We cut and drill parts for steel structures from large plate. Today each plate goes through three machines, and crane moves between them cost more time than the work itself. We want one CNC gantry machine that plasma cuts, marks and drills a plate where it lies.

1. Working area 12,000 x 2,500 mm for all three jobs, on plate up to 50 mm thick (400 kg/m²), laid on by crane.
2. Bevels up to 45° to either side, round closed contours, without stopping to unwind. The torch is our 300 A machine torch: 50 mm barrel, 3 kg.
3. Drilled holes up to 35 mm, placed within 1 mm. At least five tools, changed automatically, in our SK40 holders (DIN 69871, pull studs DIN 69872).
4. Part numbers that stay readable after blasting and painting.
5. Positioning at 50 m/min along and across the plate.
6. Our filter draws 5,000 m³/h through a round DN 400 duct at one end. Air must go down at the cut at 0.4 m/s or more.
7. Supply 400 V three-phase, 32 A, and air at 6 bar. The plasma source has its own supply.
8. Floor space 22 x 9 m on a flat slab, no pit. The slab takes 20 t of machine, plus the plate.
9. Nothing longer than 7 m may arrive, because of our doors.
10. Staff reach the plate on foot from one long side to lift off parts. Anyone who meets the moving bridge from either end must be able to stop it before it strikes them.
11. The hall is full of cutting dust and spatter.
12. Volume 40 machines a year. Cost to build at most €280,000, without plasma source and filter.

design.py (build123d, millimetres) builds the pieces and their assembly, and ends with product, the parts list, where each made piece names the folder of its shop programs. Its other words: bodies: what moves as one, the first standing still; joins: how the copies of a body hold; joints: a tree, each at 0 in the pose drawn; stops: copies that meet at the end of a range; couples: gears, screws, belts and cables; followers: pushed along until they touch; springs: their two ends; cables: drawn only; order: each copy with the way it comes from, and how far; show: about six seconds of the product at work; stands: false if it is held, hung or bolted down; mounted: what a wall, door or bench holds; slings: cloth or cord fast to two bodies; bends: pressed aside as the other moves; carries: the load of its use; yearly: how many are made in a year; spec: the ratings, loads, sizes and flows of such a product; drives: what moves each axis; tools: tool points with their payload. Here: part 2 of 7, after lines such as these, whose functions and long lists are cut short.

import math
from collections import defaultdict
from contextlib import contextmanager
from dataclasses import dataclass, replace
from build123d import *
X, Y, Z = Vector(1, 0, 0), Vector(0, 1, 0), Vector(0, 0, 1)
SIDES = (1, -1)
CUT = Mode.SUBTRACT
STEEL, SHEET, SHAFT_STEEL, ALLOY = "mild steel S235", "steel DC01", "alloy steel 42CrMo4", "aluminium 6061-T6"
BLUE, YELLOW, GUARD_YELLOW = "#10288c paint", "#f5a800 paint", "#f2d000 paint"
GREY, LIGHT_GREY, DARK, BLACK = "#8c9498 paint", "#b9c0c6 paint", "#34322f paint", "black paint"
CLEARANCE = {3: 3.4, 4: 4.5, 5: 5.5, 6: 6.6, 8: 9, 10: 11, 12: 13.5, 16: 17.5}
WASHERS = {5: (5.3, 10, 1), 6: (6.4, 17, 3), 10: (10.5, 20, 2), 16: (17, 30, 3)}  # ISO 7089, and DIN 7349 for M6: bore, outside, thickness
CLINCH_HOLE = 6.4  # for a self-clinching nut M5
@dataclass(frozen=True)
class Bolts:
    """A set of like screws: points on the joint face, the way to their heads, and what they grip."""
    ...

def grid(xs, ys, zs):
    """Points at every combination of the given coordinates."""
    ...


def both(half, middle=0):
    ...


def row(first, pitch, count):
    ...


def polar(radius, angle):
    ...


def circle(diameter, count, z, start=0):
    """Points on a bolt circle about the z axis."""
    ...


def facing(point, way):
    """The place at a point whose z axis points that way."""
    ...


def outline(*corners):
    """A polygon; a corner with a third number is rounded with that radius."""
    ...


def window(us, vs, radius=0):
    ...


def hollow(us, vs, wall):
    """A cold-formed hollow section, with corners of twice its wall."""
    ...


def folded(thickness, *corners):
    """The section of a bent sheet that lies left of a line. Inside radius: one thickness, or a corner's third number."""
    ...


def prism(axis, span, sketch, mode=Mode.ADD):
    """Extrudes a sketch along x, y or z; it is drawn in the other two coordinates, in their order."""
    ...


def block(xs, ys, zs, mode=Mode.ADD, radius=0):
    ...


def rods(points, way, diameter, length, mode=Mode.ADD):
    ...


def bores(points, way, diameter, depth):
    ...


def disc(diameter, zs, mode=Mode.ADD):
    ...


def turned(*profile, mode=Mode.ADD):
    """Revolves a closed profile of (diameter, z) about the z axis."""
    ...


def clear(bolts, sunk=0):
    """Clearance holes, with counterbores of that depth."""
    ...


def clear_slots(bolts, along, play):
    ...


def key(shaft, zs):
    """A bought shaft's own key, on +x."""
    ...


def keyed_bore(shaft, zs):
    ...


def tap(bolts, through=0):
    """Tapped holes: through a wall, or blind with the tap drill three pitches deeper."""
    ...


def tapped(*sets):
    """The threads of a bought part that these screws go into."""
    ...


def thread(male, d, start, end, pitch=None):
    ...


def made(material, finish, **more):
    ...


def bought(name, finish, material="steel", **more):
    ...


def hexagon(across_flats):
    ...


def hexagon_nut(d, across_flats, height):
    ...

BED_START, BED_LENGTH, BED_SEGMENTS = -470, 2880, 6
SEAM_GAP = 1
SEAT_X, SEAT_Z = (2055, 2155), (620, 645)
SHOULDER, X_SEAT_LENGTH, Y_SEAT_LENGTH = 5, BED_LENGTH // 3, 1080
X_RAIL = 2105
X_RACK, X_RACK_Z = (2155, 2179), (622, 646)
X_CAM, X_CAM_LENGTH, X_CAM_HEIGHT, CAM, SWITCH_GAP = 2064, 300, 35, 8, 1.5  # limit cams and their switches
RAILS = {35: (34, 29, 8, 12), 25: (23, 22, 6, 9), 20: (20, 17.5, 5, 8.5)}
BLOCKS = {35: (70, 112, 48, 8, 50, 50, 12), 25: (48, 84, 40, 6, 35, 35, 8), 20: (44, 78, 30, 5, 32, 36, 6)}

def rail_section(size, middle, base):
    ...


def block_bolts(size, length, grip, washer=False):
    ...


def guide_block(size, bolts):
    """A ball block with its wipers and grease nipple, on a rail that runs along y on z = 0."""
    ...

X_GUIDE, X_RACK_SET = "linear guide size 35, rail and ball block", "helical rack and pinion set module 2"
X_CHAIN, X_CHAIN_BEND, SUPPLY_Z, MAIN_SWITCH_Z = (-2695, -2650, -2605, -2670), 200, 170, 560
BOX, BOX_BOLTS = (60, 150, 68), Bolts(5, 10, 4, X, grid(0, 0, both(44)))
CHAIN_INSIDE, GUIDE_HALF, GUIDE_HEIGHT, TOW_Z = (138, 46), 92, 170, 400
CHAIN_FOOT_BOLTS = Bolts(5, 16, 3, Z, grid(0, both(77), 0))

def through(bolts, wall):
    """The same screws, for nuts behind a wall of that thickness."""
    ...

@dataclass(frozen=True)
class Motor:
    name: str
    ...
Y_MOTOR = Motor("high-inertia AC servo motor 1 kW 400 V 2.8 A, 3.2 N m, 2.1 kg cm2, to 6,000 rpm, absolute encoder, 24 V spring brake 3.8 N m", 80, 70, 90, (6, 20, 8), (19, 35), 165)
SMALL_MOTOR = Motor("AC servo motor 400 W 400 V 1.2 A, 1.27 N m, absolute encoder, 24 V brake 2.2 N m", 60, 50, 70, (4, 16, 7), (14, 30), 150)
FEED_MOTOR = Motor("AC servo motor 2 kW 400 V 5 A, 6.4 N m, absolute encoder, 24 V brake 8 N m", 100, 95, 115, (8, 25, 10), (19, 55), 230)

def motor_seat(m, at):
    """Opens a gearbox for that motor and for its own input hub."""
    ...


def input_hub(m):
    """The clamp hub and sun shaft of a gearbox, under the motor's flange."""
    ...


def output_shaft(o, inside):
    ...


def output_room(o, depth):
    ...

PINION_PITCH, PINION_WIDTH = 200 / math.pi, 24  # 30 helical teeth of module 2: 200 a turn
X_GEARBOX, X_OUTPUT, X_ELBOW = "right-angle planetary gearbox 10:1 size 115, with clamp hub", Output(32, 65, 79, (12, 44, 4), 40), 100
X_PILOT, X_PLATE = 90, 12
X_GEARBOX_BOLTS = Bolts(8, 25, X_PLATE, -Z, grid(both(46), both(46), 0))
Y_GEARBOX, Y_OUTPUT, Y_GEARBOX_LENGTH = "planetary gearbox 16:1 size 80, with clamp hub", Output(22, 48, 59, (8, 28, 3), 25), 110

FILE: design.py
Y_MOTOR_SEAT = Pos(0, 0, Y_GEARBOX_LENGTH)
Y_GEARBOX_BOLTS = Bolts(6, 25, 10, Z, grid(both(47), both(47), 0))


@bought(Y_GEARBOX, DARK, grams=2900, threads=tapped(Y_MOTOR.bolts.moved(Y_MOTOR_SEAT)))
def make_y_gearbox():
    with BuildPart() as part:
        block(both(55), both(55), (0, 10), radius=6)
        disc(80, (0, 80))
        block(both(40), both(40), (80, Y_GEARBOX_LENGTH), radius=4)
        disc(70, (-5, 0))
        output_room(Y_OUTPUT, 80)
        motor_seat(Y_MOTOR, Y_MOTOR_SEAT)
        clear(Y_GEARBOX_BOLTS)
    return part.part


@bought(Y_GEARBOX, "steel", grams=180)
def make_y_gearbox_input():
    return input_hub(Y_MOTOR)


@bought(Y_GEARBOX, "steel", grams=450, threads=tapped(Y_OUTPUT.bolt))
def make_y_gearbox_output():
    return output_shaft(Y_OUTPUT, Y_GEARBOX_LENGTH - Y_MOTOR.shaft[1] - 10.3)


B_GEARBOX, B_OUTPUT, B_GEARBOX_LENGTH, B_GEARBOX_RATIO = "planetary gearbox 15:1 size 60, with clamp hub", (14, 40), 90, 15
B_MOTOR_SEAT = Pos(0, 0, B_GEARBOX_LENGTH)
B_GEARBOX_BOLTS = Bolts(5, 14, 6, -Z, circle(52, 4, 0, 45), washer=True)


@bought(B_GEARBOX, DARK, grams=1000, threads=tapped(B_GEARBOX_BOLTS, SMALL_MOTOR.bolts.moved(B_MOTOR_SEAT)))
def make_b_gearbox():
    with BuildPart() as part:
        disc(62, (0, 65))
        block(both(31), both(31), (65, B_GEARBOX_LENGTH), radius=3)
        disc(34, (-3, 0))
        disc(B_OUTPUT[0] + 0.1, (-3, 65), CUT)
        motor_seat(SMALL_MOTOR, B_MOTOR_SEAT)
        tap(B_GEARBOX_BOLTS)
    return part.part


@bought(B_GEARBOX, "steel", grams=90)
def make_b_gearbox_input():
    return input_hub(SMALL_MOTOR)


@bought(B_GEARBOX, "steel", grams=150)
def make_b_gearbox_output():
    with BuildPart() as part:
        disc(B_OUTPUT[0], (-B_OUTPUT[1], B_GEARBOX_LENGTH - SMALL_MOTOR.shaft[1] - 10.3))
        key(B_OUTPUT[0], (2 - B_OUTPUT[1], 28 - B_OUTPUT[1]))
    return part.part


def rack_pinion(o):
    """Drawn to its pitch circle."""
    with BuildPart() as part:
        disc(PINION_PITCH - 0.1, (-o.face, PINION_WIDTH - o.face))
        disc(o.d + 16, (-o.face, -o.collar))
        keyed_bore(o.d, (-o.face, -o.collar))
    return part.part


def washer(bore, outside, thickness):
    with BuildPart() as part:
        disc(outside, (0, thickness))
        disc(bore, (0, thickness), CUT)
    return part.part


Y_RACK_SET = "helical rack and pinion set module 2, for the beam"


@bought(X_RACK_SET, "steel", grams=850)
def make_x_pinion():
    return rack_pinion(X_OUTPUT)


@bought(Y_RACK_SET, "steel", grams=680)
def make_y_pinion():
    return rack_pinion(Y_OUTPUT)


@bought("large washer DIN 440 for M12", "zinc steel", grams=43)
def make_x_end_washer():
    return washer(CLEARANCE[X_OUTPUT.washer[0]], *X_OUTPUT.washer[1:])


@bought("large washer DIN 440 for M8", "zinc steel", grams=13)
def make_y_end_washer():
    return washer(CLEARANCE[Y_OUTPUT.washer[0]], *Y_OUTPUT.washer[1:])


@bought("ISO7089 M5", "zinc steel")
def make_small_washer():
    return washer(*WASHERS[5])


@bought("thick washer DIN 7349 for M6", "zinc steel", grams=4)
def make_thick_washer():
    return washer(*WASHERS[6])


@bought("ISO7089 M10", "zinc steel")
def make_middle_washer():
    return washer(*WASHERS[10])


@bought("ISO7089 M16", "zinc steel")
def make_large_washer():
    return washer(*WASHERS[16])


WASHER_PIECES = {5: make_small_washer, 6: make_thick_washer, 10: make_middle_washer, 16: make_large_washer}
SEAT_FIT, HOUSING_FIT = 0.012, -0.02  # k5 and N7
NIP = 0.3  # outer rings stand that far out of their housing, so that the cap clamps them


def inner_ring(bore, outside, width):
    with BuildPart() as part:
        disc(bore + 0.32 * (outside - bore), (0, width))
        disc(bore, (0, width), CUT)
    return part.part


def outer_ring(bore, outside, width):
    """The outer ring with the room of the balls and seals."""
    balls, race = bore + 0.32 * (outside - bore) + 0.1, outside - 0.32 * (outside - bore)
    with BuildPart() as part:
        turned((outside, 0), (outside, width), (race, width), (race, width - 0.3), (balls, width - 0.3), (balls, 0.3), (race, 0.3), (race, 0))
    return part.part


def lock_nut(bore, outside, height):
    with BuildPart() as part:
        disc(outside, (0, height))
        disc(bore, (0, height), CUT)
        bores(circle(outside, 4, 0), Z, 0.1 * outside, height)
    return part.part


def grommet(size, radius, wall):
    """For an opening of that size in a wall that lies under z = 0."""
    with BuildPart() as part:
        for margin, zs in ((4, (0, 3)), (0, (-wall, 0)), (1, (-wall - 3, -wall)), (-3, (-wall - 3, 3))):
            half = [length / 2 + margin for length in size]
            if radius:
                block(both(half[0]), both(half[1]), zs, CUT if margin < 0 else Mode.ADD, radius + margin)
            else:
                disc(2 * half[0], zs, CUT if margin < 0 else Mode.ADD)
    return part.part


EARTH_TAIL = (0, 26, 4)


@bought("earthing set: M6 weld stud, ring terminal, toothed washer and nut", "zinc steel", grams=14)
def make_earth_stud():
    with BuildPart() as part:
        disc(13, (0, 6))
        block(both(3.5), (0, EARTH_TAIL[1]), (2, 6))
        prism("z", (6, 11), hexagon(10))
        disc(6, (0, 14))
    return part.part


BUFFER = 40
BUFFER_STUD = Bolts(10, 20, 0, Z, [(0, 0, 0)])


@bought("rubber buffer 50 x 40 with M10 stud", "black rubber", "rubber", grams=110, threads=[thread(True, 10, (0, 0, 0), (0, 0, -20))])
def make_buffer():
    with BuildPart() as part:
        turned((0, -20), (10, -20), (10, 0), (50, 0), (44, BUFFER), (0, BUFFER))
    return part.part


STOP_BLOCK, STOP_HEIGHT, ROPE_BAR, ROPE_HEIGHT = 40, 83, 25, 40
ROPE_ARM_BOLTS = Bolts(8, 40, ROPE_BAR, -Y, grid(both(18), -STOP_BLOCK, ROPE_HEIGHT + ROPE_BAR / 2))


@made(STEEL, YELLOW)
def make_end_stop():
    with BuildPart() as part:
        block(both(30), (-STOP_BLOCK, 0), (0, STOP_HEIGHT + 30))
        tap(BUFFER_STUD.moved(facing((0, 0, STOP_HEIGHT), Y)))
        tap(ROPE_ARM_BOLTS)  # used on the beam
    return part.part


@bought("inductive proximity switch M8 x 1, range 3 mm on all metals, 24 V", "chrome", "brass", grams=25, threads=[thread(True, 8, (0, 0, 0), (0, 0, 36), 1)])
def make_proximity_switch():
    with BuildPart() as part:
        disc(8, (0, 36))
        disc(10, (36, 48))
    return part.part


def push_button(head):
    """A panel button for the 22.3 hole of IEC 60947-5-1."""
    with BuildPart() as part:
        turned((0, -35), (22, -35), (22, 0), (29, 0), (29, 8), *head)
    return part.part


BUTTON_THREAD = [thread(True, 22, (0, 0, 0), (0, 0, -20), 1.5)]


@bought("emergency stop button 22 mm, two contacts, 24 V", "red plastic", "PA6", grams=60, threads=BUTTON_THREAD)
def make_stop_button():
    return push_button([(24, 8), (24, 18), (40, 18), (40, 26), (28, 32), (0, 32)])


@bought("lit start button 22 mm, 24 V", "green plastic", "PA6", grams=40, threads=BUTTON_THREAD)
def make_start_button():
    return push_button([(24, 8), (24, 12), (0, 12)])


@bought("push button 22 mm, 24 V", "black plastic", "PA6", grams=35, threads=BUTTON_THREAD)
def make_select_button():
    return push_button([(24, 8), (24, 12), (0, 12)])


@bought("ring nut M22 x 1.5", "black plastic", "PA6", grams=4, threads=[thread(False, 22, (0, 0, 0), (0, 0, 6), 1.5)])
def make_button_nut():
    return lock_nut(22, 30, 6)


@bought("ISO7040 M5", "zinc steel")
def make_pane_nut():
    with BuildPart() as part:
        add(hexagon_nut(5, 8, 4.7))
        turned((5, 4.7), (7.5, 4.7), (6.4, 6.2), (5, 6.2))
    return part.part


@bought("ISO4032 M10", "zinc steel")
def make_nut():
    return hexagon_nut(10, 16, 8.4)


@bought("CLINCH M5", "zinc steel")
def make_clinch_nut():
    with BuildPart() as part:
        turned((5, -0.9), (CLINCH_HOLE, -0.9), (CLINCH_HOLE, 0), (8.7, 0), (8.7, 2), (5, 2))
    return part.part


@bought("ISO4035 M8x1", "chrome")
def make_switch_nut():
    return hexagon_nut(8, 13, 4)


def dowel(diameter, length):
    """It is ground to m6, and sits in a hole reamed to H7."""
    with BuildPart() as part:
        tip = 0.1 * diameter
        turned((0, 0), (0.8 * diameter, 0), (diameter, tip), (diameter, length - tip), (0.8 * diameter, length), (0, length))
    return part.part


@bought("ISO2338 16x36", "steel")
def make_beam_dowel():
    return dowel(16, 36)


@bought("ISO2338 10x30", "steel")
def make_feed_dowel():
    return dowel(10, 30)


@bought("ISO2338 5x20", "steel")
def make_small_dowel():
    return dowel(5, 20)


@bought("ISO4026 M5x8", "blackened steel")
def make_set_screw():
    with BuildPart() as part:
        turned((0, -8), (3.8, -8), (5, -7.4), (5, 0), (0, 0))
        prism("z", (-3, 0), hexagon(2.5), CUT)
    return part.part


# ================================================================ BRIDGE
# y = 0 is the front of the beam. The truck is drawn on the right; the left one is turned end for end.

BRIDGE_Y, X_TRAVEL = 5400, 14000
BED_MIDDLE = BED_START + BED_LENGTH * BED_SEGMENTS / 2
TRUCK, TRUCK_TOP, CHEEK, PLATE, NOSE = 1450, 1115, 12, 20, 590
X_RANGE = both(X_TRAVEL / 2, BED_MIDDLE - TRUCK / 2 - BRIDGE_Y)
SPINE_X, SPINE_Z = (2205, 2205 + PLATE), (570, 806)
SADDLE_HALF, SADDLE, SADDLE_BLOCKS = 135, 25, both(65)  # two blocks under each saddle
X_BLOCKS = (CHEEK - SADDLE_HALF, TRUCK - CHEEK + SADDLE_HALF)  # a saddle's inner gusset stands in line with the cheek
X_STOP, X_STOP_INSET = 2020, BED_LENGTH * BED_SEGMENTS / 2 - X_TRAVEL / 2 - X_BLOCKS[1] + TRUCK / 2 - SADDLE_HALF - BUFFER
SADDLE_Z = SEAT_Z[1] + BLOCKS[35][2]
X_BLOCK_BOLTS = block_bolts(35, 35, SADDLE)
X_DRIVE = Plane((SPINE_X[1] + X_PLATE, 1200, X_RACK_Z[1] - 2 + PINION_PITCH / 2), x_dir=Y, z_dir=X).location
X_PLATE_BOLTS = Bolts(10, 30, X_PLATE, Z, grid(both(85), both(45), -X_PLATE), washer=True)
X_SWITCH_Z = SEAT_Z[1] + SHOULDER + X_CAM_HEIGHT + SWITCH_GAP
SPINE_PORTS = grid(SPINE_X[0], both(625, TRUCK / 2), 770)
HULL = [(2350, 487), (2460, 650), (2530, 965), (2530, TRUCK_TOP)]
LEFT_HULL = [(2350, 487), (2420, 600), (2420, 700), (2760, 700), (2760, TRUCK_TOP)]  # passes the handrail at 120, for an arm (ISO 13854)
RIGHT_CHIN, LEFT_CHIN, CHIN_Z = 1975, 2110, 868
NICHE_X, NICHE_Y, NICHE_Z = 2330, both(220, TRUCK / 2), 785
NOSE_LINE = [(2207, 549), (2340, 486), (2464, 751), (2340, SPINE_Z[1] + 2), (2192, SPINE_Z[1] + 2)]
NOSE_BOLTS = Bolts(6, 16, 2, Z, grid(sum(SPINE_X) / 2, both(195, -NOSE / 2), SPINE_Z[1]), True)
BEAM_FEET, FOOT_X = both(460, TRUCK / 2), (2245, 2485)
FOOT_BOLTS = Bolts(16, 40, PLATE, -Z, grid((2285, 2445), (-140, 0, 140), TRUCK_TOP) + grid(2365, both(140), TRUCK_TOP), washer=True)
FOOT_DOWELS = [(2365, y, TRUCK_TOP) for y in both(60)]  # reamed through truck and foot once the bridge is bolted and squared


def hull_bolts(x, ys, z):
    return Bolts(5, 12, 2, X, grid(x, ys, z), True)


def cheek_bolts(x, end):
    return hull_bolts(x, (CHEEK / 2, TRUCK - CHEEK / 2)[end], (990, 1090))


TOP_COVER_BOLTS = [hull_bolts(HULL[-1][0], y, TRUCK_TOP - PLATE / 2) for y in (NICHE_Y[0] - 40, NICHE_Y[1] + 40)]


@bought(X_GUIDE, "steel", grams=1450, threads=tapped(X_BLOCK_BOLTS))
def make_x_block():
    return guide_block(35, X_BLOCK_BOLTS)


@made(STEEL, YELLOW)
def make_truck_spine():
    (low, high), top = SPINE_Z, TRUCK_TOP - PLATE
    with BuildPart() as part:
        prism("x", SPINE_X, outline((5 - NOSE, low), (TRUCK + NOSE - 5, low), (TRUCK + NOSE - 5, high), (TRUCK - CHEEK, high), (TRUCK - CHEEK, top), (CHEEK, top), (CHEEK, high), (5 - NOSE, high)))
        prism("x", SPINE_X, window(both(62, X_DRIVE.position.Y), both(62, X_DRIVE.position.Z), 10), CUT)
        tap(X_PLATE_BOLTS.moved(X_DRIVE), PLATE)
        bores(SPINE_PORTS, X, 22, PLATE)  # for the leads of the limit switches
        tap(NOSE_BOLTS)
        tap(NOSE_BOLTS.moved(Pos(0, TRUCK + NOSE, 0)))
    return part.part


@made(STEEL, "zinc steel")
def make_x_motor_plate():
    """Carries the whole drive, which comes off outward; its slots set the pinion into the rack."""
    with BuildPart() as part:
        block(both(105), both(70), (-X_PLATE, 0), radius=10)
        disc(X_PILOT + 0.5, (-X_PLATE, 0), CUT)
        clear(X_GEARBOX_BOLTS)
        clear_slots(X_PLATE_BOLTS, Y, 3)
    return part.part


@made(STEEL, YELLOW)
def make_block_saddle():
    with BuildPart() as part:
        block((X_STOP - 25, SPINE_X[0]), both(SADDLE_HALF), (SADDLE_Z, SADDLE_Z + SADDLE))
        bores([(X_CAM, 0, SADDLE_Z)], Z, 8, SADDLE)  # for a limit switch
        for y in SADDLE_BLOCKS:
            clear(X_BLOCK_BOLTS.moved(Pos(X_RAIL, y, SEAT_Z[1])))
    return part.part


@made(STEEL, YELLOW)
def make_saddle_gusset():
    toe, low, high = X_RAIL - 45, SADDLE_Z + SADDLE, SPINE_Z[1] - 6
    with BuildPart() as part:
        prism("y", both(CHEEK / 2), outline((toe, low), (SPINE_X[0], low), (SPINE_X[0], high), (SPINE_X[0] - 20, high, 5), (toe, low + 10, 5)))
    return part.part


TOW_END = Pos(X_CHAIN[1], TRUCK + CHEEK, TOW_Z) * Rot(0, 0, 90)


@made(STEEL, YELLOW)
def make_tow_arm():
    """Hangs from the left truck's rear cheek, and draws the X chain."""
    ys, (width, height) = (TRUCK, TRUCK + CHEEK), CHAIN_INSIDE
    with BuildPart() as part:
        prism("y", ys, window(both(width / 2 + 16, X_CHAIN[1]), (TOW_Z - 54, 800), 10))
        prism("y", ys, window(both(width / 2 + 1, X_CHAIN[1]), both(height / 2 + 3, TOW_Z), 10), CUT)
        tap(BOX_BOLTS.moved(TOW_END), CHEEK)
    return part.part


def truck_cheek(chin, hull):
    inner = [(chin, TRUCK_TOP), (chin, CHIN_Z + 47), (chin + 80, CHIN_Z), (SPINE_X[0], CHIN_Z), (SPINE_X[0], SPINE_Z[1]), (SPINE_X[1], SPINE_Z[1]), (SPINE_X[1], 545)]
    with BuildPart() as part:
        prism("y", (0, CHEEK), outline(*inner, *[(*c, 4) for c in hull[:-1]], hull[-1]))
        tap(cheek_bolts(hull[-1][0], 0))
    return part.part


@made(STEEL, YELLOW)
def make_right_cheek():
    return truck_cheek(RIGHT_CHIN, HULL)


@made(STEEL, YELLOW)
def make_left_cheek():
    return truck_cheek(LEFT_CHIN, LEFT_HULL)


def truck_top_holes():
    for y in BEAM_FEET:
        clear(FOOT_BOLTS.moved(Pos(0, y, 0)))
        bores([Vector(p) + Y * y for p in FOOT_DOWELS], -Z, 16, PLATE)


@made(STEEL, YELLOW)
def make_right_truck_top():
    zs = (TRUCK_TOP - PLATE, TRUCK_TOP)
    with BuildPart() as part:
        block((RIGHT_CHIN, HULL[-1][0]), (CHEEK, TRUCK - CHEEK), zs)
        block((NICHE_X - 3, HULL[-1][0]), both(223, TRUCK / 2), zs, CUT)
        bores([(2270, TRUCK / 2 + 160, zs[0])], Z, 60, PLATE)  # cable way
        truck_top_holes()
        for bolts in TOP_COVER_BOLTS:
            tap(bolts)
    return part.part


@made(STEEL, YELLOW)
def make_left_truck_top():
    zs = (TRUCK_TOP - PLATE, TRUCK_TOP)
    with BuildPart() as part:
        block((LEFT_CHIN, LEFT_HULL[-1][0]), (CHEEK, TRUCK - CHEEK), zs)
        block((2300, LEFT_HULL[-1][0] - 30), both(170, TRUCK / 2), zs, CUT, 20)  # the X chain comes up through here
        truck_top_holes()
    return part.part


def hull_section():
    return folded(2, *[(*c, 4) for c in reversed(HULL)])


@made(SHEET, YELLOW)
def make_truck_cover():
    with BuildPart() as part:
        prism("y", (0, NICHE_Y[1]), hull_section())
        block((NICHE_X, 2600), NICHE_Y, (NICHE_Z, TRUCK_TOP), CUT)
        clear(cheek_bolts(HULL[-1][0], 0))
        clear(TOP_COVER_BOLTS[0])
    return part.part


@made(SHEET, YELLOW)
def make_drive_cover():
    with BuildPart() as part:
        prism("y", (NICHE_Y[1] + 2, TRUCK), hull_section())
        clear(cheek_bolts(HULL[-1][0], 1))
        clear(TOP_COVER_BOLTS[1])
    return part.part


def inside_hull():
    return outline((SPINE_X[1], HULL[0][1]), *[(x - 0.3, z) for x, z in HULL], (SPINE_X[1], TRUCK_TOP))


@made(SHEET, YELLOW)
def make_truck_niche():
    (front, rear), out = NICHE_Y, HULL[-1][0]
    with BuildPart() as part:
        prism("z", (NICHE_Z, TRUCK_TOP), folded(3, (out, front), (NICHE_X, front), (NICHE_X, rear), (out, rear)))
        prism("y", (0, TRUCK), inside_hull(), Mode.INTERSECT)
    return part.part


@made(SHEET, YELLOW)
def make_niche_floor():
    with BuildPart() as part:
        block((NICHE_X - 3, 2488), both(223, TRUCK / 2), (NICHE_Z - 3, NICHE_Z))
    return part.part


@made(SHEET, YELLOW)
def make_left_truck_cover():
    with BuildPart() as part:
        prism("y", (0, TRUCK), folded(2, LEFT_HULL[-1], (*LEFT_HULL[-2], 4), (LEFT_HULL[-1][0] - 40, LEFT_HULL[-2][1])))
        for end in (0, 1):
            clear(cheek_bolts(LEFT_HULL[-1][0], end))
    return part.part


@made(SHEET, YELLOW)
def make_nose_cover():
    with BuildPart() as part:
        prism("y", (-NOSE, 0), folded(2, *NOSE_LINE))
        clear(NOSE_BOLTS)
    return part.part


@made(SHEET, YELLOW)
def make_nose_plate():
    with BuildPart() as part:
        prism("y", (0, 2), outline(*[(*c, 4) for c in NOSE_LINE], (NOSE_LINE[-1][0], 556, 4)))
    return part.part


# ---------------------------------------------------------------- beams and Y guides

BEAM_X, BEAM_Y, BEAM_Z, BEAM_WALL = (-2912, 2542), (12, 512), (1135, 1385), 16  # hollow section 500 x 250 x 16, whose wall keeps it square under the drill's thrust
REAR_X, REAR_Y, REAR_Z, REAR_WALL = both(FOOT_X[1]), both(150, BEAM_FEET[1] - 20), (1135, 1285), 6
Y_SEAT_Z, Y_RAILS, Y_RAIL_LENGTH, Y_RAIL_START = (BEAM_Z[1], 1405), (85, 435), 5210, -2760
Y_RACK = (380, 402)  # pitch line, back
Y_SEAT_X, FRONT_SEAT, REAR_SEAT = (SEAM_GAP, Y_SEAT_LENGTH - SEAM_GAP), both(30, Y_RAILS[0]), (370, 470)
Y_SEAT_STARTS, Y_RACK_LENGTH = row(-2880, Y_SEAT_LENGTH, 5), 1800
Y_RACK_STARTS = row(Y_SEAT_STARTS[0], Y_RACK_LENGTH, 3)
Y_SHOULDERS = (Y_RAILS[0] - RAILS[25][0] / 2, Y_RAILS[1] + RAILS[25][0] / 2)
Y_RAIL_BOLTS = Bolts(6, 25, 13, Z, grid(range(30, Y_RAIL_LENGTH, 60), 0, Y_SEAT_Z[1]))
Y_RACK_BOLTS = Bolts(6, 30, 17, Z, grid(range(60, Y_RACK_LENGTH, 120), 392, Y_SEAT_Z[1]))
Y_CAM, Y_CAM_LENGTH, Y_CAM_TOP = 155, 180, BEAM_Z[1] + 50
Y_GUIDE = "linear guide size 25, rail and ball block"
DECK_Z = (Y_SEAT_Z[1] + BLOCKS[25][2], Y_SEAT_Z[1] + BLOCKS[25][2] + PLATE)
Y_BLOCK_BOLTS = block_bolts(25, 30, PLATE, washer=True)
FASCIA_LENGTH, FASCIA_FOLDS, FASCIA_Z = (BEAM_X[1] - BEAM_X[0]) / 2, (1170, 1355), (1117, 1420)
FASCIA_PADS = both(1200, FASCIA_LENGTH / 2) + (FASCIA_LENGTH / 2,)
PAD_BOLTS = Bolts(6, 10, 2, -Y, grid(0, 2, (1195, 1330)), True)
PARK_STOP, PARK_BLOCK, FASCIA_GLAND = (2446, BEAM_Y[0], 1318), 40, (2500, BEAM_Y[0], 1318)  # the plasma carriage parks against this second buffer
PARK_BOLTS = Bolts(6, 65, 55, -Y, grid(both(12, PARK_STOP[0]), BEAM_Y[0], both(12, PARK_STOP[2])))
FASCIA_HEM = Plane((0, 5, (FASCIA_FOLDS[0] + FASCIA_Z[0] + 1) / 2), x_dir=X, z_dir=(0, FASCIA_Z[0] + 1 - FASCIA_FOLDS[0], -10)).location
PARK_MARKS = [FASCIA_HEM * Pos(x, y, 0) for x, y in ((1845, 0), (2290, 7), (2305, -13))]  # end of the working range, and parking place
MARK_BOLTS = Bolts(3, 6, 3, Z, grid(both(35), 0, 0), True)
TRAY_Y, TRAY_Z, TRAY_LENGTH, TRAY_STARTS = (BEAM_Y[1], 865), 1400, 2400, (-2400, 0)
CHAIN_Z, CHAIN_CABLE, PLASMA_CHAIN, DRILL_CHAIN = 1690, 44, (560, 605, 650), (730, 775, 820)
PLASMA_ANCHOR, DRILL_ANCHOR, PLASMA_BEND, DRILL_BEND = 560, -200, 1600, 600
BEAM_PORT, BEAM_PORT_SIZE = (1630, BEAM_Y[1], 1210), 25
TRAY_PORT = ((240, 140), 20)
TRAY_PORTS = [(PLASMA_ANCHOR - 140, PLASMA_CHAIN[1], TRAY_Z), (DRILL_ANCHOR - 140, DRILL_CHAIN[1], TRAY_Z)]
TRAY_BOLTS = Bolts(8, 16, 3, Y, grid(row(150, 700, 4), BEAM_Y[1], 1335))
Y_CHAIN_FEET = [(PLASMA_ANCHOR + 60, PLASMA_CHAIN[1], TRAY_Z), (DRILL_ANCHOR + 60, DRILL_CHAIN[1], TRAY_Z)]
CABINET_Y, CABINET_Z = (880, 1310), (REAR_Z[1], 1915)
DRIVE_CABINET, CONTROL_CABINET = (-2015, -110), (715, 1880)


def cabinet_bolts(xs):
    return Bolts(6, 10, 2, Z, grid((xs[0] + 80, sum(xs) / 2, xs[1] - 80), both(100, sum(REAR_Y) / 2), REAR_Z[1]))


@made(STEEL, YELLOW)
def make_beam():
    with BuildPart() as part:
        prism("x", BEAM_X, hollow(BEAM_Y, BEAM_Z, BEAM_WALL))
        for x in TRAY_STARTS:
            tap(TRAY_BOLTS.moved(Pos(x, 0, 0)), BEAM_WALL)
        tap(PARK_BOLTS, BEAM_WALL)
        bores([FASCIA_GLAND], Y, 16, BEAM_WALL)
        bores([BEAM_PORT], -Y, BEAM_PORT_SIZE, BEAM_WALL)  # the leads of the side panels run inside the beam
    return part.part


@bought("rubber grommet 25", "black rubber", "rubber", grams=6)
def make_beam_grommet():
    return grommet([BEAM_PORT_SIZE], 0, BEAM_WALL)


@made(STEEL, BLACK)
def make_y_limit_cam():
    with BuildPart() as part:
        block(both(Y_CAM_LENGTH / 2), both(CAM / 2, Y_CAM), (BEAM_Z[1], Y_CAM_TOP))
    return part.part


@made(STEEL, YELLOW)
def make_rear_beam():
    with BuildPart() as part:
        prism("x", REAR_X, hollow(REAR_Y, REAR_Z, REAR_WALL))
        for xs in (DRIVE_CABINET, CONTROL_CABINET):
            tap(cabinet_bolts(xs), REAR_WALL)
    return part.part


@made(STEEL, YELLOW)
def make_beam_foot():
    with BuildPart() as part:
        block(FOOT_X, both(190), (TRUCK_TOP, BEAM_Z[0]), radius=10)
        tap(FOOT_BOLTS, PLATE)
        bores(FOOT_DOWELS, Z, 16, PLATE)
    return part.part


@made(SHEET, YELLOW)
def make_beam_end():
    with BuildPart() as part:
        prism("x", (0, 3), window((0, BEAM_Y[1] + 5), FASCIA_Z, 8))
        prism("x", (0, 3), window((BEAM_Y[0] + BEAM_WALL, PANEL_ARM_Y[1] - 3), (PANEL_ARM_Z[0] + 3, PANEL_ARM_Z[1] - 3), 6), CUT)  # flush with the arm, so that no edge chafes its leads
    return part.part


@made(SHEET, YELLOW)
def make_rear_beam_end():
    with BuildPart() as part:
        prism("x", (0, 3), window(REAR_Y, REAR_Z, 12))
    return part.part


def over_y_seat(bolts):
    return replace(bolts, points=[p for p in bolts.points if p[0] < Y_SEAT_LENGTH])


@made(STEEL, BLACK)
def make_front_guide_seat():
    with BuildPart() as part:
        block(Y_SEAT_X, FRONT_SEAT, Y_SEAT_Z)
        block(Y_SEAT_X, (FRONT_SEAT[0], Y_SHOULDERS[0]), (Y_SEAT_Z[1], Y_SEAT_Z[1] + SHOULDER))
        tap(over_y_seat(Y_RAIL_BOLTS).moved(Pos(0, Y_RAILS[0], 0)), PLATE)
    return part.part


@made(STEEL, BLACK)
def make_rear_guide_seat():
    with BuildPart() as part:
        block(Y_SEAT_X, REAR_SEAT, Y_SEAT_Z)
        block(Y_SEAT_X, (Y_SHOULDERS[1], REAR_SEAT[1]), (Y_SEAT_Z[1], Y_SEAT_Z[1] + SHOULDER))
        tap(over_y_seat(Y_RAIL_BOLTS).moved(Pos(0, Y_RAILS[1], 0)), PLATE)
        tap(over_y_seat(Y_RACK_BOLTS), PLATE)
    return part.part


@bought(Y_GUIDE, "steel", grams=16700)
def make_y_rail():
    with BuildPart() as part:
        prism("x", (0.05, Y_RAIL_LENGTH - 0.05), rail_section(25, 0, Y_SEAT_Z[1]))
        clear(Y_RAIL_BOLTS, RAILS[25][3])
    return part.part


@bought(Y_GUIDE, "steel", grams=520, threads=tapped(Y_BLOCK_BOLTS))
def make_y_block():
    return guide_block(25, Y_BLOCK_BOLTS)


@bought(Y_RACK_SET, "blackened steel", grams=7400)
def make_y_rack():
    with BuildPart() as part:
        block((0.05, Y_RACK_LENGTH - 0.05), Y_RACK, (Y_SEAT_Z[1], Y_SEAT_Z[1] + 24))
        clear(Y_RACK_BOLTS, 7)
    return part.part


@made(STEEL, YELLOW)
def make_fascia_pad():
    with BuildPart() as part:
        block(both(20), (2, BEAM_Y[0]), (1178, 1348))
        tap(PAD_BOLTS, 10)
    return part.part


def fascia():
    low, high = FASCIA_Z
    with BuildPart() as part:
        prism("x", (0.5, FASCIA_LENGTH - 0.5), folded(2, (40, high), (12, high), (0, FASCIA_FOLDS[1]), (0, FASCIA_FOLDS[0]), (10, low + 1)))
        for z in FASCIA_FOLDS:  # the folds are slotted
            with Locations(*grid(row(58, 90, 30), 0, z)):
                Box(45, 20, 4, mode=CUT)
        for x in FASCIA_PADS:
            clear(PAD_BOLTS.moved(Pos(x, 0, 0)))
    return part.part


@made(SHEET, YELLOW)
def make_fascia():
    return fascia()


@made(SHEET, YELLOW)
def make_right_fascia():
    x, _, z = PARK_STOP
    with BuildPart() as part:
        add(Pos(BEAM_X[0] + FASCIA_LENGTH, 0, 0) * fascia())
        prism("y", (0, 2), window(both(PARK_BLOCK / 2 + 2, x), both(PARK_BLOCK / 2 + 2, z), 2), CUT)
        bores([FASCIA_GLAND], -Y, 24, BEAM_Y[0])
        for at in PARK_MARKS:
            tap(MARK_BOLTS.moved(at), 2)
    return part.part


@made("stainless steel 304", "stainless steel")
def make_park_mark():
    with BuildPart() as part:
        block(both(50), both(6), (0, MARK_BOLTS.grip))
        clear(MARK_BOLTS)
    return part.part


PARK_BUFFER = Pos(PARK_STOP[0] - PARK_BLOCK / 2, -28, PARK_STOP[2]) * Rot(0, -90, 0)


@made(ALLOY, "aluminium")
def make_park_block():
    x, y, z = PARK_STOP
    with BuildPart() as part:
        block(both(PARK_BLOCK / 2, x), (y - PARK_BOLTS.grip, y), both(PARK_BLOCK / 2, z))
        clear(PARK_BOLTS)
        tap(Bolts(6, 15, 0, Z, [(0, 0, 0)]).moved(PARK_BUFFER))
    return part.part


@bought("rubber buffer 25 x 20 with M6 stud", "black rubber", "rubber", grams=18, threads=[thread(True, 6, (0, 0, 0), (0, 0, -15))])
def make_park_buffer():
    with BuildPart() as part:
        turned((0, -15), (6, -15), (6, 0), (25, 0), (16, 20), (0, 20))
    return part.part


@bought("cable gland M16 x 2 with extension", "chrome", "brass", grams=35, threads=[thread(True, 16, (0, 0, 0), (0, 0, -BEAM_WALL))])
def make_fascia_gland():
    with BuildPart() as part:
        disc(16, (-BEAM_WALL, 0))
        prism("z", (0, 24), hexagon(19))
        disc(6, (-BEAM_WALL, 24), CUT)
    return part.part


@made(SHEET, YELLOW)
def make_chain_tray():
    (front, rear), z, ((length, width), corner) = TRAY_Y, TRAY_Z, TRAY_PORT
    with BuildPart() as part:
        prism("x", (1, TRAY_LENGTH - 1), folded(3, (rear, z + 40), (rear, z), (front, z), (front, 1315)))
        clear(TRAY_BOLTS)
        for x, y, _ in TRAY_PORTS:
            block(both(length / 2, x % TRAY_LENGTH), both(width / 2, y), (z - 3, z), CUT, corner)
        for x, y, _ in Y_CHAIN_FEET:
            clear(through(CHAIN_FOOT_BOLTS.moved(Pos(x % TRAY_LENGTH, y, z)), 3))
    return part.part


@bought("rubber grommet 240 x 140", "black rubber", "rubber", grams=45)
def make_tray_grommet():
    return grommet(*TRAY_PORT, 3)


# ---------------------------------------------------------------- cabinets

BACK_PLATE, BACK_PLATE_Y, BACK_PLATE_Z, BACK_PLATE_FLANGE = 5, (898, 903), (1410, 1890), 50
COOLER, COOLER_Y, COOLER_Z = 260, (905, 1285), (1310, 1865)
COOLER_BOLTS = Bolts(6, 12, 2, -X, grid(DRIVE_CABINET[1], (960, 1220), (1350, 1825)))
CABLE_ENTRY_Z, BOARD, BOARD_HOLES, STANDOFF = 1345, (120, 80), grid(both(54), both(34), 0), 10
BOARD_THICKNESS, BOARD_CORNER, CABLE_ENTRY, CABLE_ENTRY_CORNER = 1.6, 3, (230, 50), 12
BOARD_PLACE = Plane((1660, BACK_PLATE_Y[1] + STANDOFF, 1560), x_dir=-X, z_dir=Y).location


@dataclass(frozen=True)
class Device:
    """A unit on a back plate: its size, and where its copies hang (x, z)."""

    width: float
    height: float
    depth: float
    spots: list

    @property
    def bolts(self):
        return Bolts(5, 8, 3, Y, grid(0, BACK_PLATE_Y[1], both(self.height / 2 + 10)))


AMPLIFIER = Device(75, 230, 190, [(x, 1700) for x in row(-1900, 100, 8) + row(-950, 100, 3)])
RESISTOR = Device(60, 215, 30, [(-215, 1700)])
INVERTER = Device(200, 340, 230, [(-480, 1660)])
CONTROLLER = Device(220, 130, 110, [(1300, 1770)])
SUPPLY = Device(110, 125, 130, [(1050, 1770)])
SAFETY_RELAY = Device(45, 100, 115, [(900, 1770)])
CONTACTOR = Device(55, 90, 100, [(880, 1560), (960, 1560)])
BREAKER = Device(72, 90, 75, [(810, 1770)])
TERMINALS = Device(300, 60, 50, [(1260, 1560)])
SERVO_BREAKER, COOLER_BREAKER, SUPPLY_BREAKER = (Device(54, 90, 75, [spot]) for spot in ((-650, 1700), (-300, 1700), (800, 1560)))


def device(d):
    with BuildPart() as part:
        block(both(d.width / 2), (BACK_PLATE_Y[1], BACK_PLATE_Y[1] + d.depth), both(d.height / 2))
        block(both(12), (BACK_PLATE_Y[1], BACK_PLATE_Y[1] + 3), both(d.height / 2 + 18))
        block(both(d.width / 2 - 8), (BACK_PLATE_Y[1], BACK_PLATE_Y[1] + d.depth + 14), both(9, 16 - d.height / 2))  # plug-in terminals
        clear(d.bolts)
    return part.part


@bought("servo amplifier 400 V 6 A, 18 A peak, with brake output, brake chopper, quick stop and safe torque off", "#3a3d42 plastic", "PC", grams=2100)
def make_servo_amplifier():
    return device(AMPLIFIER)


@bought("spindle inverter 400 V 11 kW 25 A, with quick stop and safe torque off", "#3a3d42 plastic", "PC", grams=8500)
def make_spindle_inverter():
    return device(INVERTER)


@bought("braking resistor 47 ohm 400 W, 20 kJ a pulse, in aluminium case with thermal cut-out", "aluminium", "aluminium", grams=900)
def make_braking_resistor():
    return device(RESISTOR)


@bought("EtherCAT motion controller with 24 V inputs and outputs", "aluminium", "aluminium", grams=1300)
def make_motion_controller():
    return device(CONTROLLER)


@bought("power supply 400 V to 24 V 20 A, with fused outputs", "aluminium", "aluminium", grams=1500)
def make_power_supply():
    return device(SUPPLY)


@bought("two-channel safety relay 24 V, with instant contacts and contacts delayed 0.5 s and 3 s", "#f0d020 plastic", "PC", grams=300)
def make_safety_relay():
    return device(SAFETY_RELAY)


@bought("contactor 400 V 40 A, 24 V coil", "#d0d0d0 plastic", "PA6", grams=550)
def make_contactor():
    return device(CONTACTOR)


@bought("circuit breaker 400 V 32 A", "#d0d0d0 plastic", "PA6", grams=500)
def make_circuit_breaker():
    return device(BREAKER)


@bought("circuit breaker 400 V 16 A", "#d0d0d0 plastic", "PA6", grams=350)
def make_servo_breaker():
    return device(SERVO_BREAKER)


@bought("circuit breaker 400 V 6 A", "#d0d0d0 plastic", "PA6", grams=350)
def make_small_breaker():
    return device(SUPPLY_BREAKER)


@bought("terminal block 400 V 41 A with earth bar", "#9a9a9a plastic", "PA6", grams=700)
def make_terminal_block():
    return device(TERMINALS)


DRIVE_DEVICES = {make_servo_amplifier: AMPLIFIER, make_spindle_inverter: INVERTER, make_braking_resistor: RESISTOR, make_servo_breaker: SERVO_BREAKER, make_small_breaker: COOLER_BREAKER}

CONTROL_DEVICES = {make_motion_controller: CONTROLLER, make_power_supply: SUPPLY, make_safety_relay: SAFETY_RELAY, make_contactor: CONTACTOR, make_circuit_breaker: BREAKER, make_small_breaker: SUPPLY_BREAKER,
                   make_terminal_block: TERMINALS}


# A frame is welded into each cabinet's rear. Its doors hang on lift-off hinges, and are screwed shut against foam gaskets.
DOOR_INSET, DOOR_LAP, DOOR_LIP, MULLION_GAP = 20, 30, 15, 10
FREE_GASKET, GASKET = 3, 2  # the shut door squeezes it by a third
DOOR_HALF, DOOR_Y, HINGES = (CABINET_Z[1] - CABINET_Z[0]) / 2 - DOOR_INSET, CABINET_Y[1] + GASKET, both(200, sum(CABINET_Z) / 2)
DOORS = {DRIVE_CABINET: 2, CONTROL_CABINET: 1}


def door_width(xs):
    return (xs[1] - xs[0] - 2 * DOOR_INSET - MULLION_GAP * (DOORS[xs] - 1)) / DOORS[xs]


def door_places(xs):
    """A door is drawn from its hinged edge, about its middle height; the second one is turned over."""
    middle = sum(CABINET_Z) / 2
    return [Pos(xs[0] + DOOR_INSET, 0, middle), Pos(xs[1] - DOOR_INSET, 0, middle) * Rot(0, 180, 0)][: DOORS[xs]]


def door_bolts(xs):
    edge, rim = door_width(xs) - 18, DOOR_HALF - 18
    return Bolts(5, 12, GASKET + 2, Y, grid(edge, CABINET_Y[1], (-rim, 0, rim)) + grid(edge / 2, CABINET_Y[1], both(rim)), True)


def door_opening(xs):
    return window((DOOR_LAP, door_width(xs) - DOOR_LAP), both(DOOR_HALF - DOOR_LAP), 5)


def cable_entries(xs):
    return (xs[0] + 250, xs[1] - 250)


def cabinet_shell(xs):
    (front, rear), (low, high) = CABINET_Y, CABINET_Z
    with BuildPart() as part:
        prism("x", xs, folded(2, (rear - 2, high), (front, high), (front, low), (rear - 2, low)))
        clear(cabinet_bolts(xs))
        for x in cable_entries(xs):
            prism("y", (front, front + 2), window(both(CABLE_ENTRY[0] / 2, x), both(CABLE_ENTRY[1] / 2, CABLE_ENTRY_Z), CABLE_ENTRY_CORNER), CUT)
    return part.part


@bought("snap-in cable entry plate 230 x 50, IP65, whose pierced membranes seal and grip the cables", "black rubber", "rubber", grams=70)
def make_entry_grommet():
    with BuildPart() as part:
        add(grommet(CABLE_ENTRY, CABLE_ENTRY_CORNER, 2))
        block(both(CABLE_ENTRY[0] / 2), both(CABLE_ENTRY[1] / 2), (-2, 0), radius=CABLE_ENTRY_CORNER)
    return part.part


def cabinet_end():
    """The end wall at x = 0, with its flange toward +x."""
    with BuildPart() as part:
        prism("z", (CABINET_Z[0] + 2, CABINET_Z[1] - 2), folded(2, (32, CABINET_Y[1] - 2), (0, CABINET_Y[1] - 2), (0, CABINET_Y[0] + 4)))
    return part.part


def cabinet_frame(xs):
    with BuildPart() as part:
        prism("y", (CABINET_Y[1] - 2, CABINET_Y[1]), window(xs, CABINET_Z, 4))
        for at in door_places(xs):
            extrude(at * Pos(0, CABINET_Y[1], 0) * (Plane.XZ * door_opening(xs)), 2, dir=-Y, mode=CUT)
            bores(door_bolts(xs).moved(at).points, -Y, CLINCH_HOLE, 2)
    return part.part


def door_gasket(xs):
    ys = (CABINET_Y[1], CABINET_Y[1] + FREE_GASKET)
    with BuildPart() as part:
        prism("y", ys, window((0, door_width(xs)), both(DOOR_HALF), 5))
        prism("y", ys, door_opening(xs), CUT)
        clear(door_bolts(xs))
    return part.part


def cabinet_door(xs):
    lip = DOOR_Y + DOOR_LIP
    with BuildPart() as part:
        prism("x", (0, door_width(xs)), folded(2, (lip, DOOR_HALF), (DOOR_Y, DOOR_HALF), (DOOR_Y, -DOOR_HALF), (lip, -DOOR_HALF)))
        clear(door_bolts(xs))
    return part.part


def back_plate(xs, devices, section):
    with BuildPart() as part:
        prism("x", (xs[0] + 2, xs[1] - 2), section)
        for d in devices.values():
            for x, z in d.spots:
                tap(d.bolts.moved(Pos(x, 0, z)), BACK_PLATE)
    return part.part


@made(SHEET, YELLOW)
def make_drive_cabinet():
    return cabinet_shell(DRIVE_CABINET)


@made(SHEET, YELLOW)
def make_control_cabinet():
    return cabinet_shell(CONTROL_CABINET)


@made(SHEET, YELLOW)
def make_cabinet_end():
    return cabinet_end()


@made(SHEET, YELLOW)
def make_cooler_end():
    with BuildPart() as part:
        add(cabinet_end())
        bores([(0, y, sum(CABINET_Z) - z) for _, y, z in COOLER_BOLTS.points], X, CLEARANCE[COOLER_BOLTS.d], 2)
        for z in (1480, 1750):  # warm air out, cool air in
            prism("x", (0, 2), window((990, 1190), both(70, z), 15), CUT)
    return part.part


CONTROL_SWITCH = Plane((CONTROL_CABINET[1], 1075, 1830), x_dir=Y, z_dir=X).location


@made(SHEET, YELLOW)
def make_switch_end():
    _, y, z = CONTROL_SWITCH.position
    with BuildPart() as part:
        add(cabinet_end())
        bores([(0, y, sum(CABINET_Z) - z)], X, 22.5, 2)
    return part.part


@bought("rotary switch 22 mm with plate 70 x 90, control on, 24 V", "#c8ccd0 plastic", "PA6", grams=90, threads=BUTTON_THREAD)
def make_control_switch():
    with BuildPart() as part:
        add(push_button([(44, 8), (44, 14), (0, 14)]))
        block(both(35), both(45), (0, 5), radius=6)
        block(both(6), both(26), (14, 32), radius=4)
    return part.part


@made(SHEET, YELLOW)
def make_drive_cabinet_door():
    return cabinet_door(DRIVE_CABINET)


@made(SHEET, YELLOW)
def make_control_cabinet_door():
    return cabinet_door(CONTROL_CABINET)


@made(SHEET, YELLOW)
def make_drive_cabinet_frame():
    return cabinet_frame(DRIVE_CABINET)


@made(SHEET, YELLOW)
def make_control_cabinet_frame():
    return cabinet_frame(CONTROL_CABINET)


@bought("self-adhesive EPDM foam tape 30 x 3, 3 m", "black rubber", "foam", grams=35)
def make_drive_door_gasket():
    return door_gasket(DRIVE_CABINET)


@bought("self-adhesive EPDM foam tape 30 x 3, 3.4 m", "black rubber", "foam", grams=40)
def make_control_door_gasket():
    return door_gasket(CONTROL_CABINET)


HINGE = 7  # from the pin to the frame, and to the door's edge


@bought("weld-on lift-off hinge 80, half with the pin", YELLOW, grams=45)
def make_hinge_pin():
    with BuildPart() as part:
        disc(12, (-40, 0))
        block(both(4), (-HINGE, 0), (-40, 0))
        disc(7, (0, 20))
    return part.part


@bought("weld-on lift-off hinge 80, half with the socket", YELLOW, grams=35)
def make_hinge_socket():
    with BuildPart() as part:
        disc(12, (0, 40))
        block((0, HINGE), both(HINGE - GASKET), (0, 40))
        block((HINGE, HINGE + 20), both(HINGE - GASKET - 2), (0, 40))  # the leaf lies on the door
        disc(7.1, (0, 22), CUT)
    return part.part


@made(SHEET, LIGHT_GREY)
def make_drive_back_plate():
    """Its folded edges keep it from swinging when the bridge starts and stops."""
    back, lip, (low, high) = BACK_PLATE_Y[0], BACK_PLATE_Y[0] + BACK_PLATE_FLANGE, BACK_PLATE_Z
    return back_plate(DRIVE_CABINET, DRIVE_DEVICES, folded(BACK_PLATE, (lip, high), (back, high), (back, low), (lip, low)))


@made(SHEET, LIGHT_GREY)
def make_control_back_plate():
    with BuildPart() as part:
        add(back_plate(CONTROL_CABINET, CONTROL_DEVICES, window(BACK_PLATE_Y, BACK_PLATE_Z)))
        bores([(BOARD_PLACE * Pos(x, y, -STANDOFF)).position for x, y, _ in BOARD_HOLES], -Y, 3, BACK_PLATE)
    return part.part


@bought("cabinet cooler 400 V 1 kW with fans", "#e4e4e0 paint", grams=31000, threads=tapped(COOLER_BOLTS))
def make_cabinet_cooler():
    face = DRIVE_CABINET[1] + COOLER
    with BuildPart() as part:
        block((DRIVE_CABINET[1], face), COOLER_Y, COOLER_Z, radius=12)
        for z in row(1350, 24, 8) + row(1680, 24, 7):  # louvres
            block((face - 8, face), (COOLER_Y[0] + 40, COOLER_Y[1] - 40), (z, z + 12), CUT)
        block((face - 3, face), both(50, sum(COOLER_Y) / 2), (1580, 1630), CUT)
        tap(COOLER_BOLTS)
    return part.part


@made("FR4", "green plastic")
def make_arc_board():
    with BuildPart() as part:
        block(both(BOARD[0] / 2), both(BOARD[1] / 2), (0, BOARD_THICKNESS), radius=BOARD_CORNER)
        bores(BOARD_HOLES, Z, 3.2, BOARD_THICKNESS)
    return part.part


BOARD_BOLTS = Bolts(3, 6, BOARD_THICKNESS, Z, BOARD_HOLES)


@bought("hexagon spacer M3 x 10, male and female", "brass", "brass", threads=[thread(True, 3, (0, 0, -STANDOFF), (0, 0, -STANDOFF - 5)), thread(False, 3, (0, 0, 0), (0, 0, -7))])
def make_board_spacer():
    with BuildPart() as part:
        prism("z", (-STANDOFF, 0), outline(*[polar(5.5 / math.sqrt(3), 60 * k) for k in range(6)]))
        disc(3, (-STANDOFF - 5, -STANDOFF))
        disc(3, (-7, 0), CUT)
    return part.part


# ---------------------------------------------------------------- side panels, signal tower, trip ropes

PANEL_TILT, PANEL_SIZE, PANEL_Y = 29, (250, 400, 80), -115
PANEL_FACE = (200, 1197)  # its middle: out from the beam's end, and height
PANEL_ARM_Y, PANEL_ARM_Z = (10, 70), (1170, 1250)
PANEL_STOP, KEYPAD_WINDOW = (-85, -150, 0), ((-30, -150, 0), (40, -80, 0))
KEYPAD_BOLTS = Bolts(3, 10, 6, Z, grid((-45, 100), both(170), 0), True)
TOWER_X, TOWER_POLE, TOWER_TOP = 35, 30, 2090
ROPE_Z, ROPE_Y, REAR_ROPE = BEAM_Z[1] + ROPE_HEIGHT, -1210, ((-2740, 2505), 2390, 1030)
ROPE_SWITCH_BOLTS = Bolts(5, 40, 32, Z, grid(0, both(45), ROPE_BAR))
ROPE_SWITCH_AT = 800


def panel_place(y):
    return Pos(PANEL_FACE[0], y, PANEL_FACE[1]) * Rot(0, 90 - PANEL_TILT, 0)


@made(STEEL, YELLOW)
def make_panel_arm():
    with BuildPart() as part:
        prism("x", (0, PANEL_FACE[0]), hollow(PANEL_ARM_Y, PANEL_ARM_Z, 3))
        split(bisect_by=Plane(panel_place(0)).offset(-PANEL_SIZE[2]), keep=Keep.BOTTOM)
        bores([(TOWER_X, sum(PANEL_ARM_Y) / 2, PANEL_ARM_Z[1])], -Z, 18, 3)
    return part.part


@made(STEEL, YELLOW)
def make_panel_box():
    with BuildPart() as part:
        prism("y", both(PANEL_SIZE[1] / 2), hollow(both(PANEL_SIZE[0] / 2), (-PANEL_SIZE[2], 0), 3))
        bores([PANEL_STOP], -Z, 22.5, 3)
        block(*list(zip(*KEYPAD_WINDOW))[:2], (-3, 0), CUT, 10)  # for the keypad's plug, and to reach the button's nut
        bores(grid(-60, both(sum(PANEL_ARM_Y) / 2 - PANEL_Y), -PANEL_SIZE[2]), Z, 25, 3)  # into the arm, right or left
        tap(KEYPAD_BOLTS, 3)
    return part.part


@made(SHEET, YELLOW)
def make_panel_end():
    with BuildPart() as part:
        prism("y", (0, 2), window(both(PANEL_SIZE[0] / 2), (-PANEL_SIZE[2], 0), 6))
    return part.part


@bought("membrane jog keypad 24 V", "#d8dce0 plastic", "PC", grams=600)
def make_keypad():
    with BuildPart() as part:
        block((-55, 110), both(185), (0, 6), radius=6)
        block((-110, -55), (-110, 185), (0, 6))
        with Locations(*grid(row(-20, 32, 4), row(-128, 32, 9), 6)):
            Box(24, 24, 1.6)
        clear(KEYPAD_BOLTS)
    return part.part


@made(STEEL, YELLOW)
def make_tower_pole():
    with BuildPart() as part:
        disc(TOWER_POLE, (PANEL_ARM_Z[1], TOWER_TOP))
        disc(TOWER_POLE - 4, (PANEL_ARM_Z[1], TOWER_TOP), CUT)
    return part.part


@bought("signal tower 24 V, amber and green", "#f08a10 plastic", "PC", grams=450, threads=[thread(False, 5, (24, 0, -15), (TOWER_POLE / 2, 0, -15))])
def make_signal_tower():
    with BuildPart() as part:
        turned((TOWER_POLE + 0.2, -30), (48, -30), (48, -5), (70, 5), (70, 75), (66, 77), (70, 79), (70, 150), (50, 160), (0, 160), (0, 0), (TOWER_POLE + 0.2, 0))
        bores([(0, 0, -15)], X, 5, 24)
    return part.part


def rope_arm(length):
    with BuildPart() as part:
        block(both(ROPE_BAR / 2), (0, length), (0, ROPE_BAR))
        tap(ROPE_SWITCH_BOLTS.moved(Pos(0, ROPE_SWITCH_AT, 0)))
        bores([(-ROPE_BAR, 15, ROPE_BAR / 2)], X, 8, 2 * ROPE_BAR)  # the rope's eye
    return part.part


Y_STOP_Y = 230


@made("structural steel S355", YELLOW)
def make_front_rope_arm():
    """It comes off, so that the carriages' blocks can leave their rail."""
    with BuildPart() as part:
        add(rope_arm(Y_STOP_Y + 30 - ROPE_Y))
        clear(ROPE_ARM_BOLTS.moved(Pos(-STOP_BLOCK - ROPE_BAR / 2, Y_STOP_Y - ROPE_Y, -ROPE_HEIGHT) * Rot(0, 0, 90)))
    return part.part


@made("structural steel S355", YELLOW)
def make_rear_rope_arm():
    return rope_arm(REAR_ROPE[1] - TRUCK)


@bought("rope pull switch, two contacts, 24 V", "red plastic", "PA6", grams=350)
def make_rope_switch():
    with BuildPart() as part:
        block(both(20), both(55), (ROPE_BAR, ROPE_BAR + 32), radius=5)
        block(both(18), both(34), (ROPE_BAR, ROPE_BAR + 48), radius=5)
        rods([(0, 0, ROPE_BAR + 18)], -Y, 10, 85)
        clear(ROPE_SWITCH_BOLTS)
        bores(ROPE_SWITCH_BOLTS.points, Z, CLEARANCE[5], 48)
    return part.part


# ---------------------------------------------------------------- tool magazines T1 and T2
# A boom brings a pocket under the spindle, inside the chip screen; the tool is lifted straight out.

MAGAZINES, MAGAZINE_TRAVEL, HANGER_HALF = (-1690, -2007), 625, 75
HANGER_Y, HANGER_Z, BOOM_Y, BOOM_Z = (40, 300), (985, BEAM_Z[0]), (-195, 1100), (915, 975)
MAGAZINE_BOLTS = Bolts(6, 16, 10, -Z, grid(both(56), (70, 270), HANGER_Z[0]))
TOOL_RACK_BOLTS = Bolts(6, 20, 10, Z, grid(0, (-170, -60), BOOM_Z[1]))
TOOL_X, TOOL_POCKETS, TOOL_FLANGE = 117, row(-160, 110, 3), 23
TOOL_PEGS = [(TOOL_X + 29, y + side * 5.3, BOOM_Z[1]) for y in TOOL_POCKETS for side in SIDES]  # keep the tools' slots in line with the drive keys
TAPER, TAPER_SLOPE, DRIVE_SLOT = (44.45, 68.4), 7 / 24, (16.1, 25)  # SK40 to DIN 69871: gauge line, length; slot width, its floor
PULL_STUD = (19, 14, 26)  # DIN 69872: head, neck, length
MAGAZINE_AXIS = "belt-driven cantilever axis 60 x 60 with 200 W servo gear motor"


@made(STEEL, YELLOW)
def make_magazine_hanger():
    with BuildPart() as part:
        prism("y", HANGER_Y, hollow(both(HANGER_HALF), HANGER_Z, 6))
        tap(MAGAZINE_BOLTS, 6)
    return part.part


@bought(MAGAZINE_AXIS, DARK, "aluminium", grams=5200)
def make_magazine_drive():
    with BuildPart() as part:
        block(both(44), HANGER_Y, (BOOM_Z[0] - 14, HANGER_Z[0]))
        block(both(68), HANGER_Y, (HANGER_Z[0] - 10, HANGER_Z[0]))
        block(both(30), (HANGER_Y[1], HANGER_Y[1] + 170), (HANGER_Z[0] - 6, HANGER_Z[0] + 54))
        block(both(30), (HANGER_Y[1] - 20, HANGER_Y[1] + 20), (HANGER_Z[0] - 6, HANGER_Z[0]))
        block(both(30.05), BOOM_Y, both(30.05, sum(BOOM_Z) / 2), CUT)
        clear(MAGAZINE_BOLTS)
    return part.part


@bought(MAGAZINE_AXIS, "aluminium", "aluminium", grams=5400, threads=tapped(TOOL_RACK_BOLTS))
def make_magazine_boom():
    with BuildPart() as part:
        prism("y", BOOM_Y, window(both(30), BOOM_Z, 4))
        tap(TOOL_RACK_BOLTS)
    return part.part


@made(STEEL, BLACK)
def make_tool_rack():
    with BuildPart() as part:
        prism("z", (BOOM_Z[1], BOOM_Z[1] + 10), outline((-30, BOOM_Y[0] - 5, 5), (158, BOOM_Y[0] - 5, 10), (158, 100, 10), (78, 100, 10), (78, -35, 10), (-30, -35, 5)))
        bores(grid(TOOL_X, TOOL_POCKETS, BOOM_Z[1]), Z, 50, 10)
        bores(TOOL_PEGS, Z, 5, 10)
        clear(TOOL_RACK_BOLTS)
    return part.part


@bought("SK40 holder with pull stud and 20 mm drill", "steel", grams=1300)
def make_drill_tool():
    """The gauge line is z = 0."""
    with BuildPart() as part:
        drill = [(0, -143), (20, -137), (20, -70), (48, -70), (48, -TOOL_FLANGE)]
        flange = [(63.5, -TOOL_FLANGE), (63.5, -16), (56, -14), (56, -11), (63.5, -9), (63.5, -3), (TAPER[0], -3)]
        (gauge, end), (head, neck, length) = TAPER, PULL_STUD
        stud = [(23, end), (23, end + 4), (neck, end + 4), (neck, end + length - 7), (head, end + length - 6), (head, end + length), (0, end + length)]
        turned(*drill, *flange, (gauge, 0), (gauge - TAPER_SLOPE * end, end), *stud)
        for side in SIDES:
            block((side * DRIVE_SLOT[1], side * 40), both(DRIVE_SLOT[0] / 2), (-TOOL_FLANGE, 0), CUT)
    return part.part


# ================================================================ LIFTS Z1, Z2, Z3
# A lift stands on the front of its column, y = 0. The screw lies behind the column, and the nut
# reaches the slide through a window


@dataclass(frozen=True)
class Feed:
    """A ball screw with its fixed end: z = 0 is the open face of the housing, and the thread runs toward -z."""

    name: str
    motor: Motor
    screw: tuple  # diameter, lead, length
    bearing: tuple  # bore, outside, width of the pair
    lock_nut: tuple  # pitch, outside, height
    end: tuple  # the shaft end: diameter, top
    coupling: tuple  # diameter, from, to
    housing: tuple  # side, height, chamber
    nut: tuple  # body, flange, flange thickness, bolt circle
    bracket: tuple  # width, height, reach in front of the column
    size: int  # of its screws
    cap: float  # thickness of the bearing cap
    dowelled: bool  # dowels take the thrust at housing and bracket

    @property
    def axis(self):
        return PLATE + self.housing[0] / 2

    @property
    def housing_bolts(self):
        side, height, _ = self.housing
        return Bolts(self.size, PLATE + 10 + 5 * (self.size > 6), PLATE, -Y, grid(both(side / 2 - self.size - 2), -side / 2, both(height / 2 - 33 - 7 * (self.size > 6), height / 2)))

    @property
    def cap_bolts(self):
        return Bolts(5, self.cap + 10, self.cap, -Z, grid(both(self.housing[0] / 2 - 10), both(self.housing[0] / 2 - 10), 0))

    @property
    def nut_bolts(self):
        return Bolts(self.size, 25, self.nut[2], -Z, circle(self.nut[3], 4, -self.bracket[1] / 2, 45))

    @property
    def bracket_bolts(self):
        return Bolts(8, 35, PLATE, -Y, grid(both(self.bracket[0] / 2 - 14), -self.axis - self.bracket[2], both(self.bracket[1] / 2 - 10)))

    @property
    def housing_dowels(self):
        side, height, _ = self.housing
        return [(side / 2 - 12, -side / 2, height / 2)] * self.dowelled

    @property
    def bracket_dowels(self):
        return [(0, -self.axis - self.bracket[2], 0)] * self.dowelled


LIGHT_FEED = Feed("ball screw 20 x 4 with flanged nut", SMALL_MOTOR, (20, 4, 490), (12, 32, 20), (1, 22, 8), (10, 50), (32, 35, 75), (70, 90, 40), (36, 58, 10, 47), (64, 40, 30), 6, 6, False)
HEAVY_FEED = Feed("ball screw 32 x 5 with flanged nut", FEED_MOTOR, (32, 5, 470), (25, 52, 30), (1.5, 38, 12), (20, 75), (55, 50, 116), (105, 145, 62), (50, 80, 12, 65), (88, 50, 40), 8, 10, True)
FEED_DOWEL, DOWEL_SEAT = 10, 12
NUT_FLOAT = 0.6  # the nut is run up to the bearings and centres itself on the screw before its flange is tightened


@dataclass(frozen=True)
class Lift:
    feed: Feed
    front: float  # y of the column's front
    rail: int
    gauge: float
    rail_start: float
    blocks: tuple
    nut: float
    housing: float
    up: int  # 1: the motor is above the screw
    span: tuple

    @property
    def slide(self):
        """y of the slide's two faces, from the column's front."""
        return (-BLOCKS[self.rail][2] - PLATE, -BLOCKS[self.rail][2])

    def at(self, z):
        return Pos(0, self.feed.axis, z) * Rot(0, 90 - 90 * self.up, 0)

    def dowels(self, points, z):
        return [(self.at(z) * Pos(p)).position for p in points]

    @property
    def rail_places(self):
        return [Pos(x, 0, self.rail_start) * Rot(90, 0, 0) for x in both(self.gauge / 2)]

    @property
    def block_places(self):
        return [Pos(x, 0, z) * Rot(90, 0, 0) for x in both(self.gauge / 2) for z in self.blocks]


Z1 = Lift(LIGHT_FEED, -190, 20, 170, 1105, (1180, 1400), 1290, 1715, 1, (-25, 375))  # the last 25 are for thin sheet
Z2 = Lift(LIGHT_FEED, -110, 20, 112, 1105, (1700, 1800), 1755, 1400, -1, (-310, 10))
Z3 = Lift(HEAVY_FEED, -140, 25, 300, 1120, (1350, 1750), 1340, 1590, 1, (-170, 180))
LIFT_RAIL = {20: 820, 25: 880}
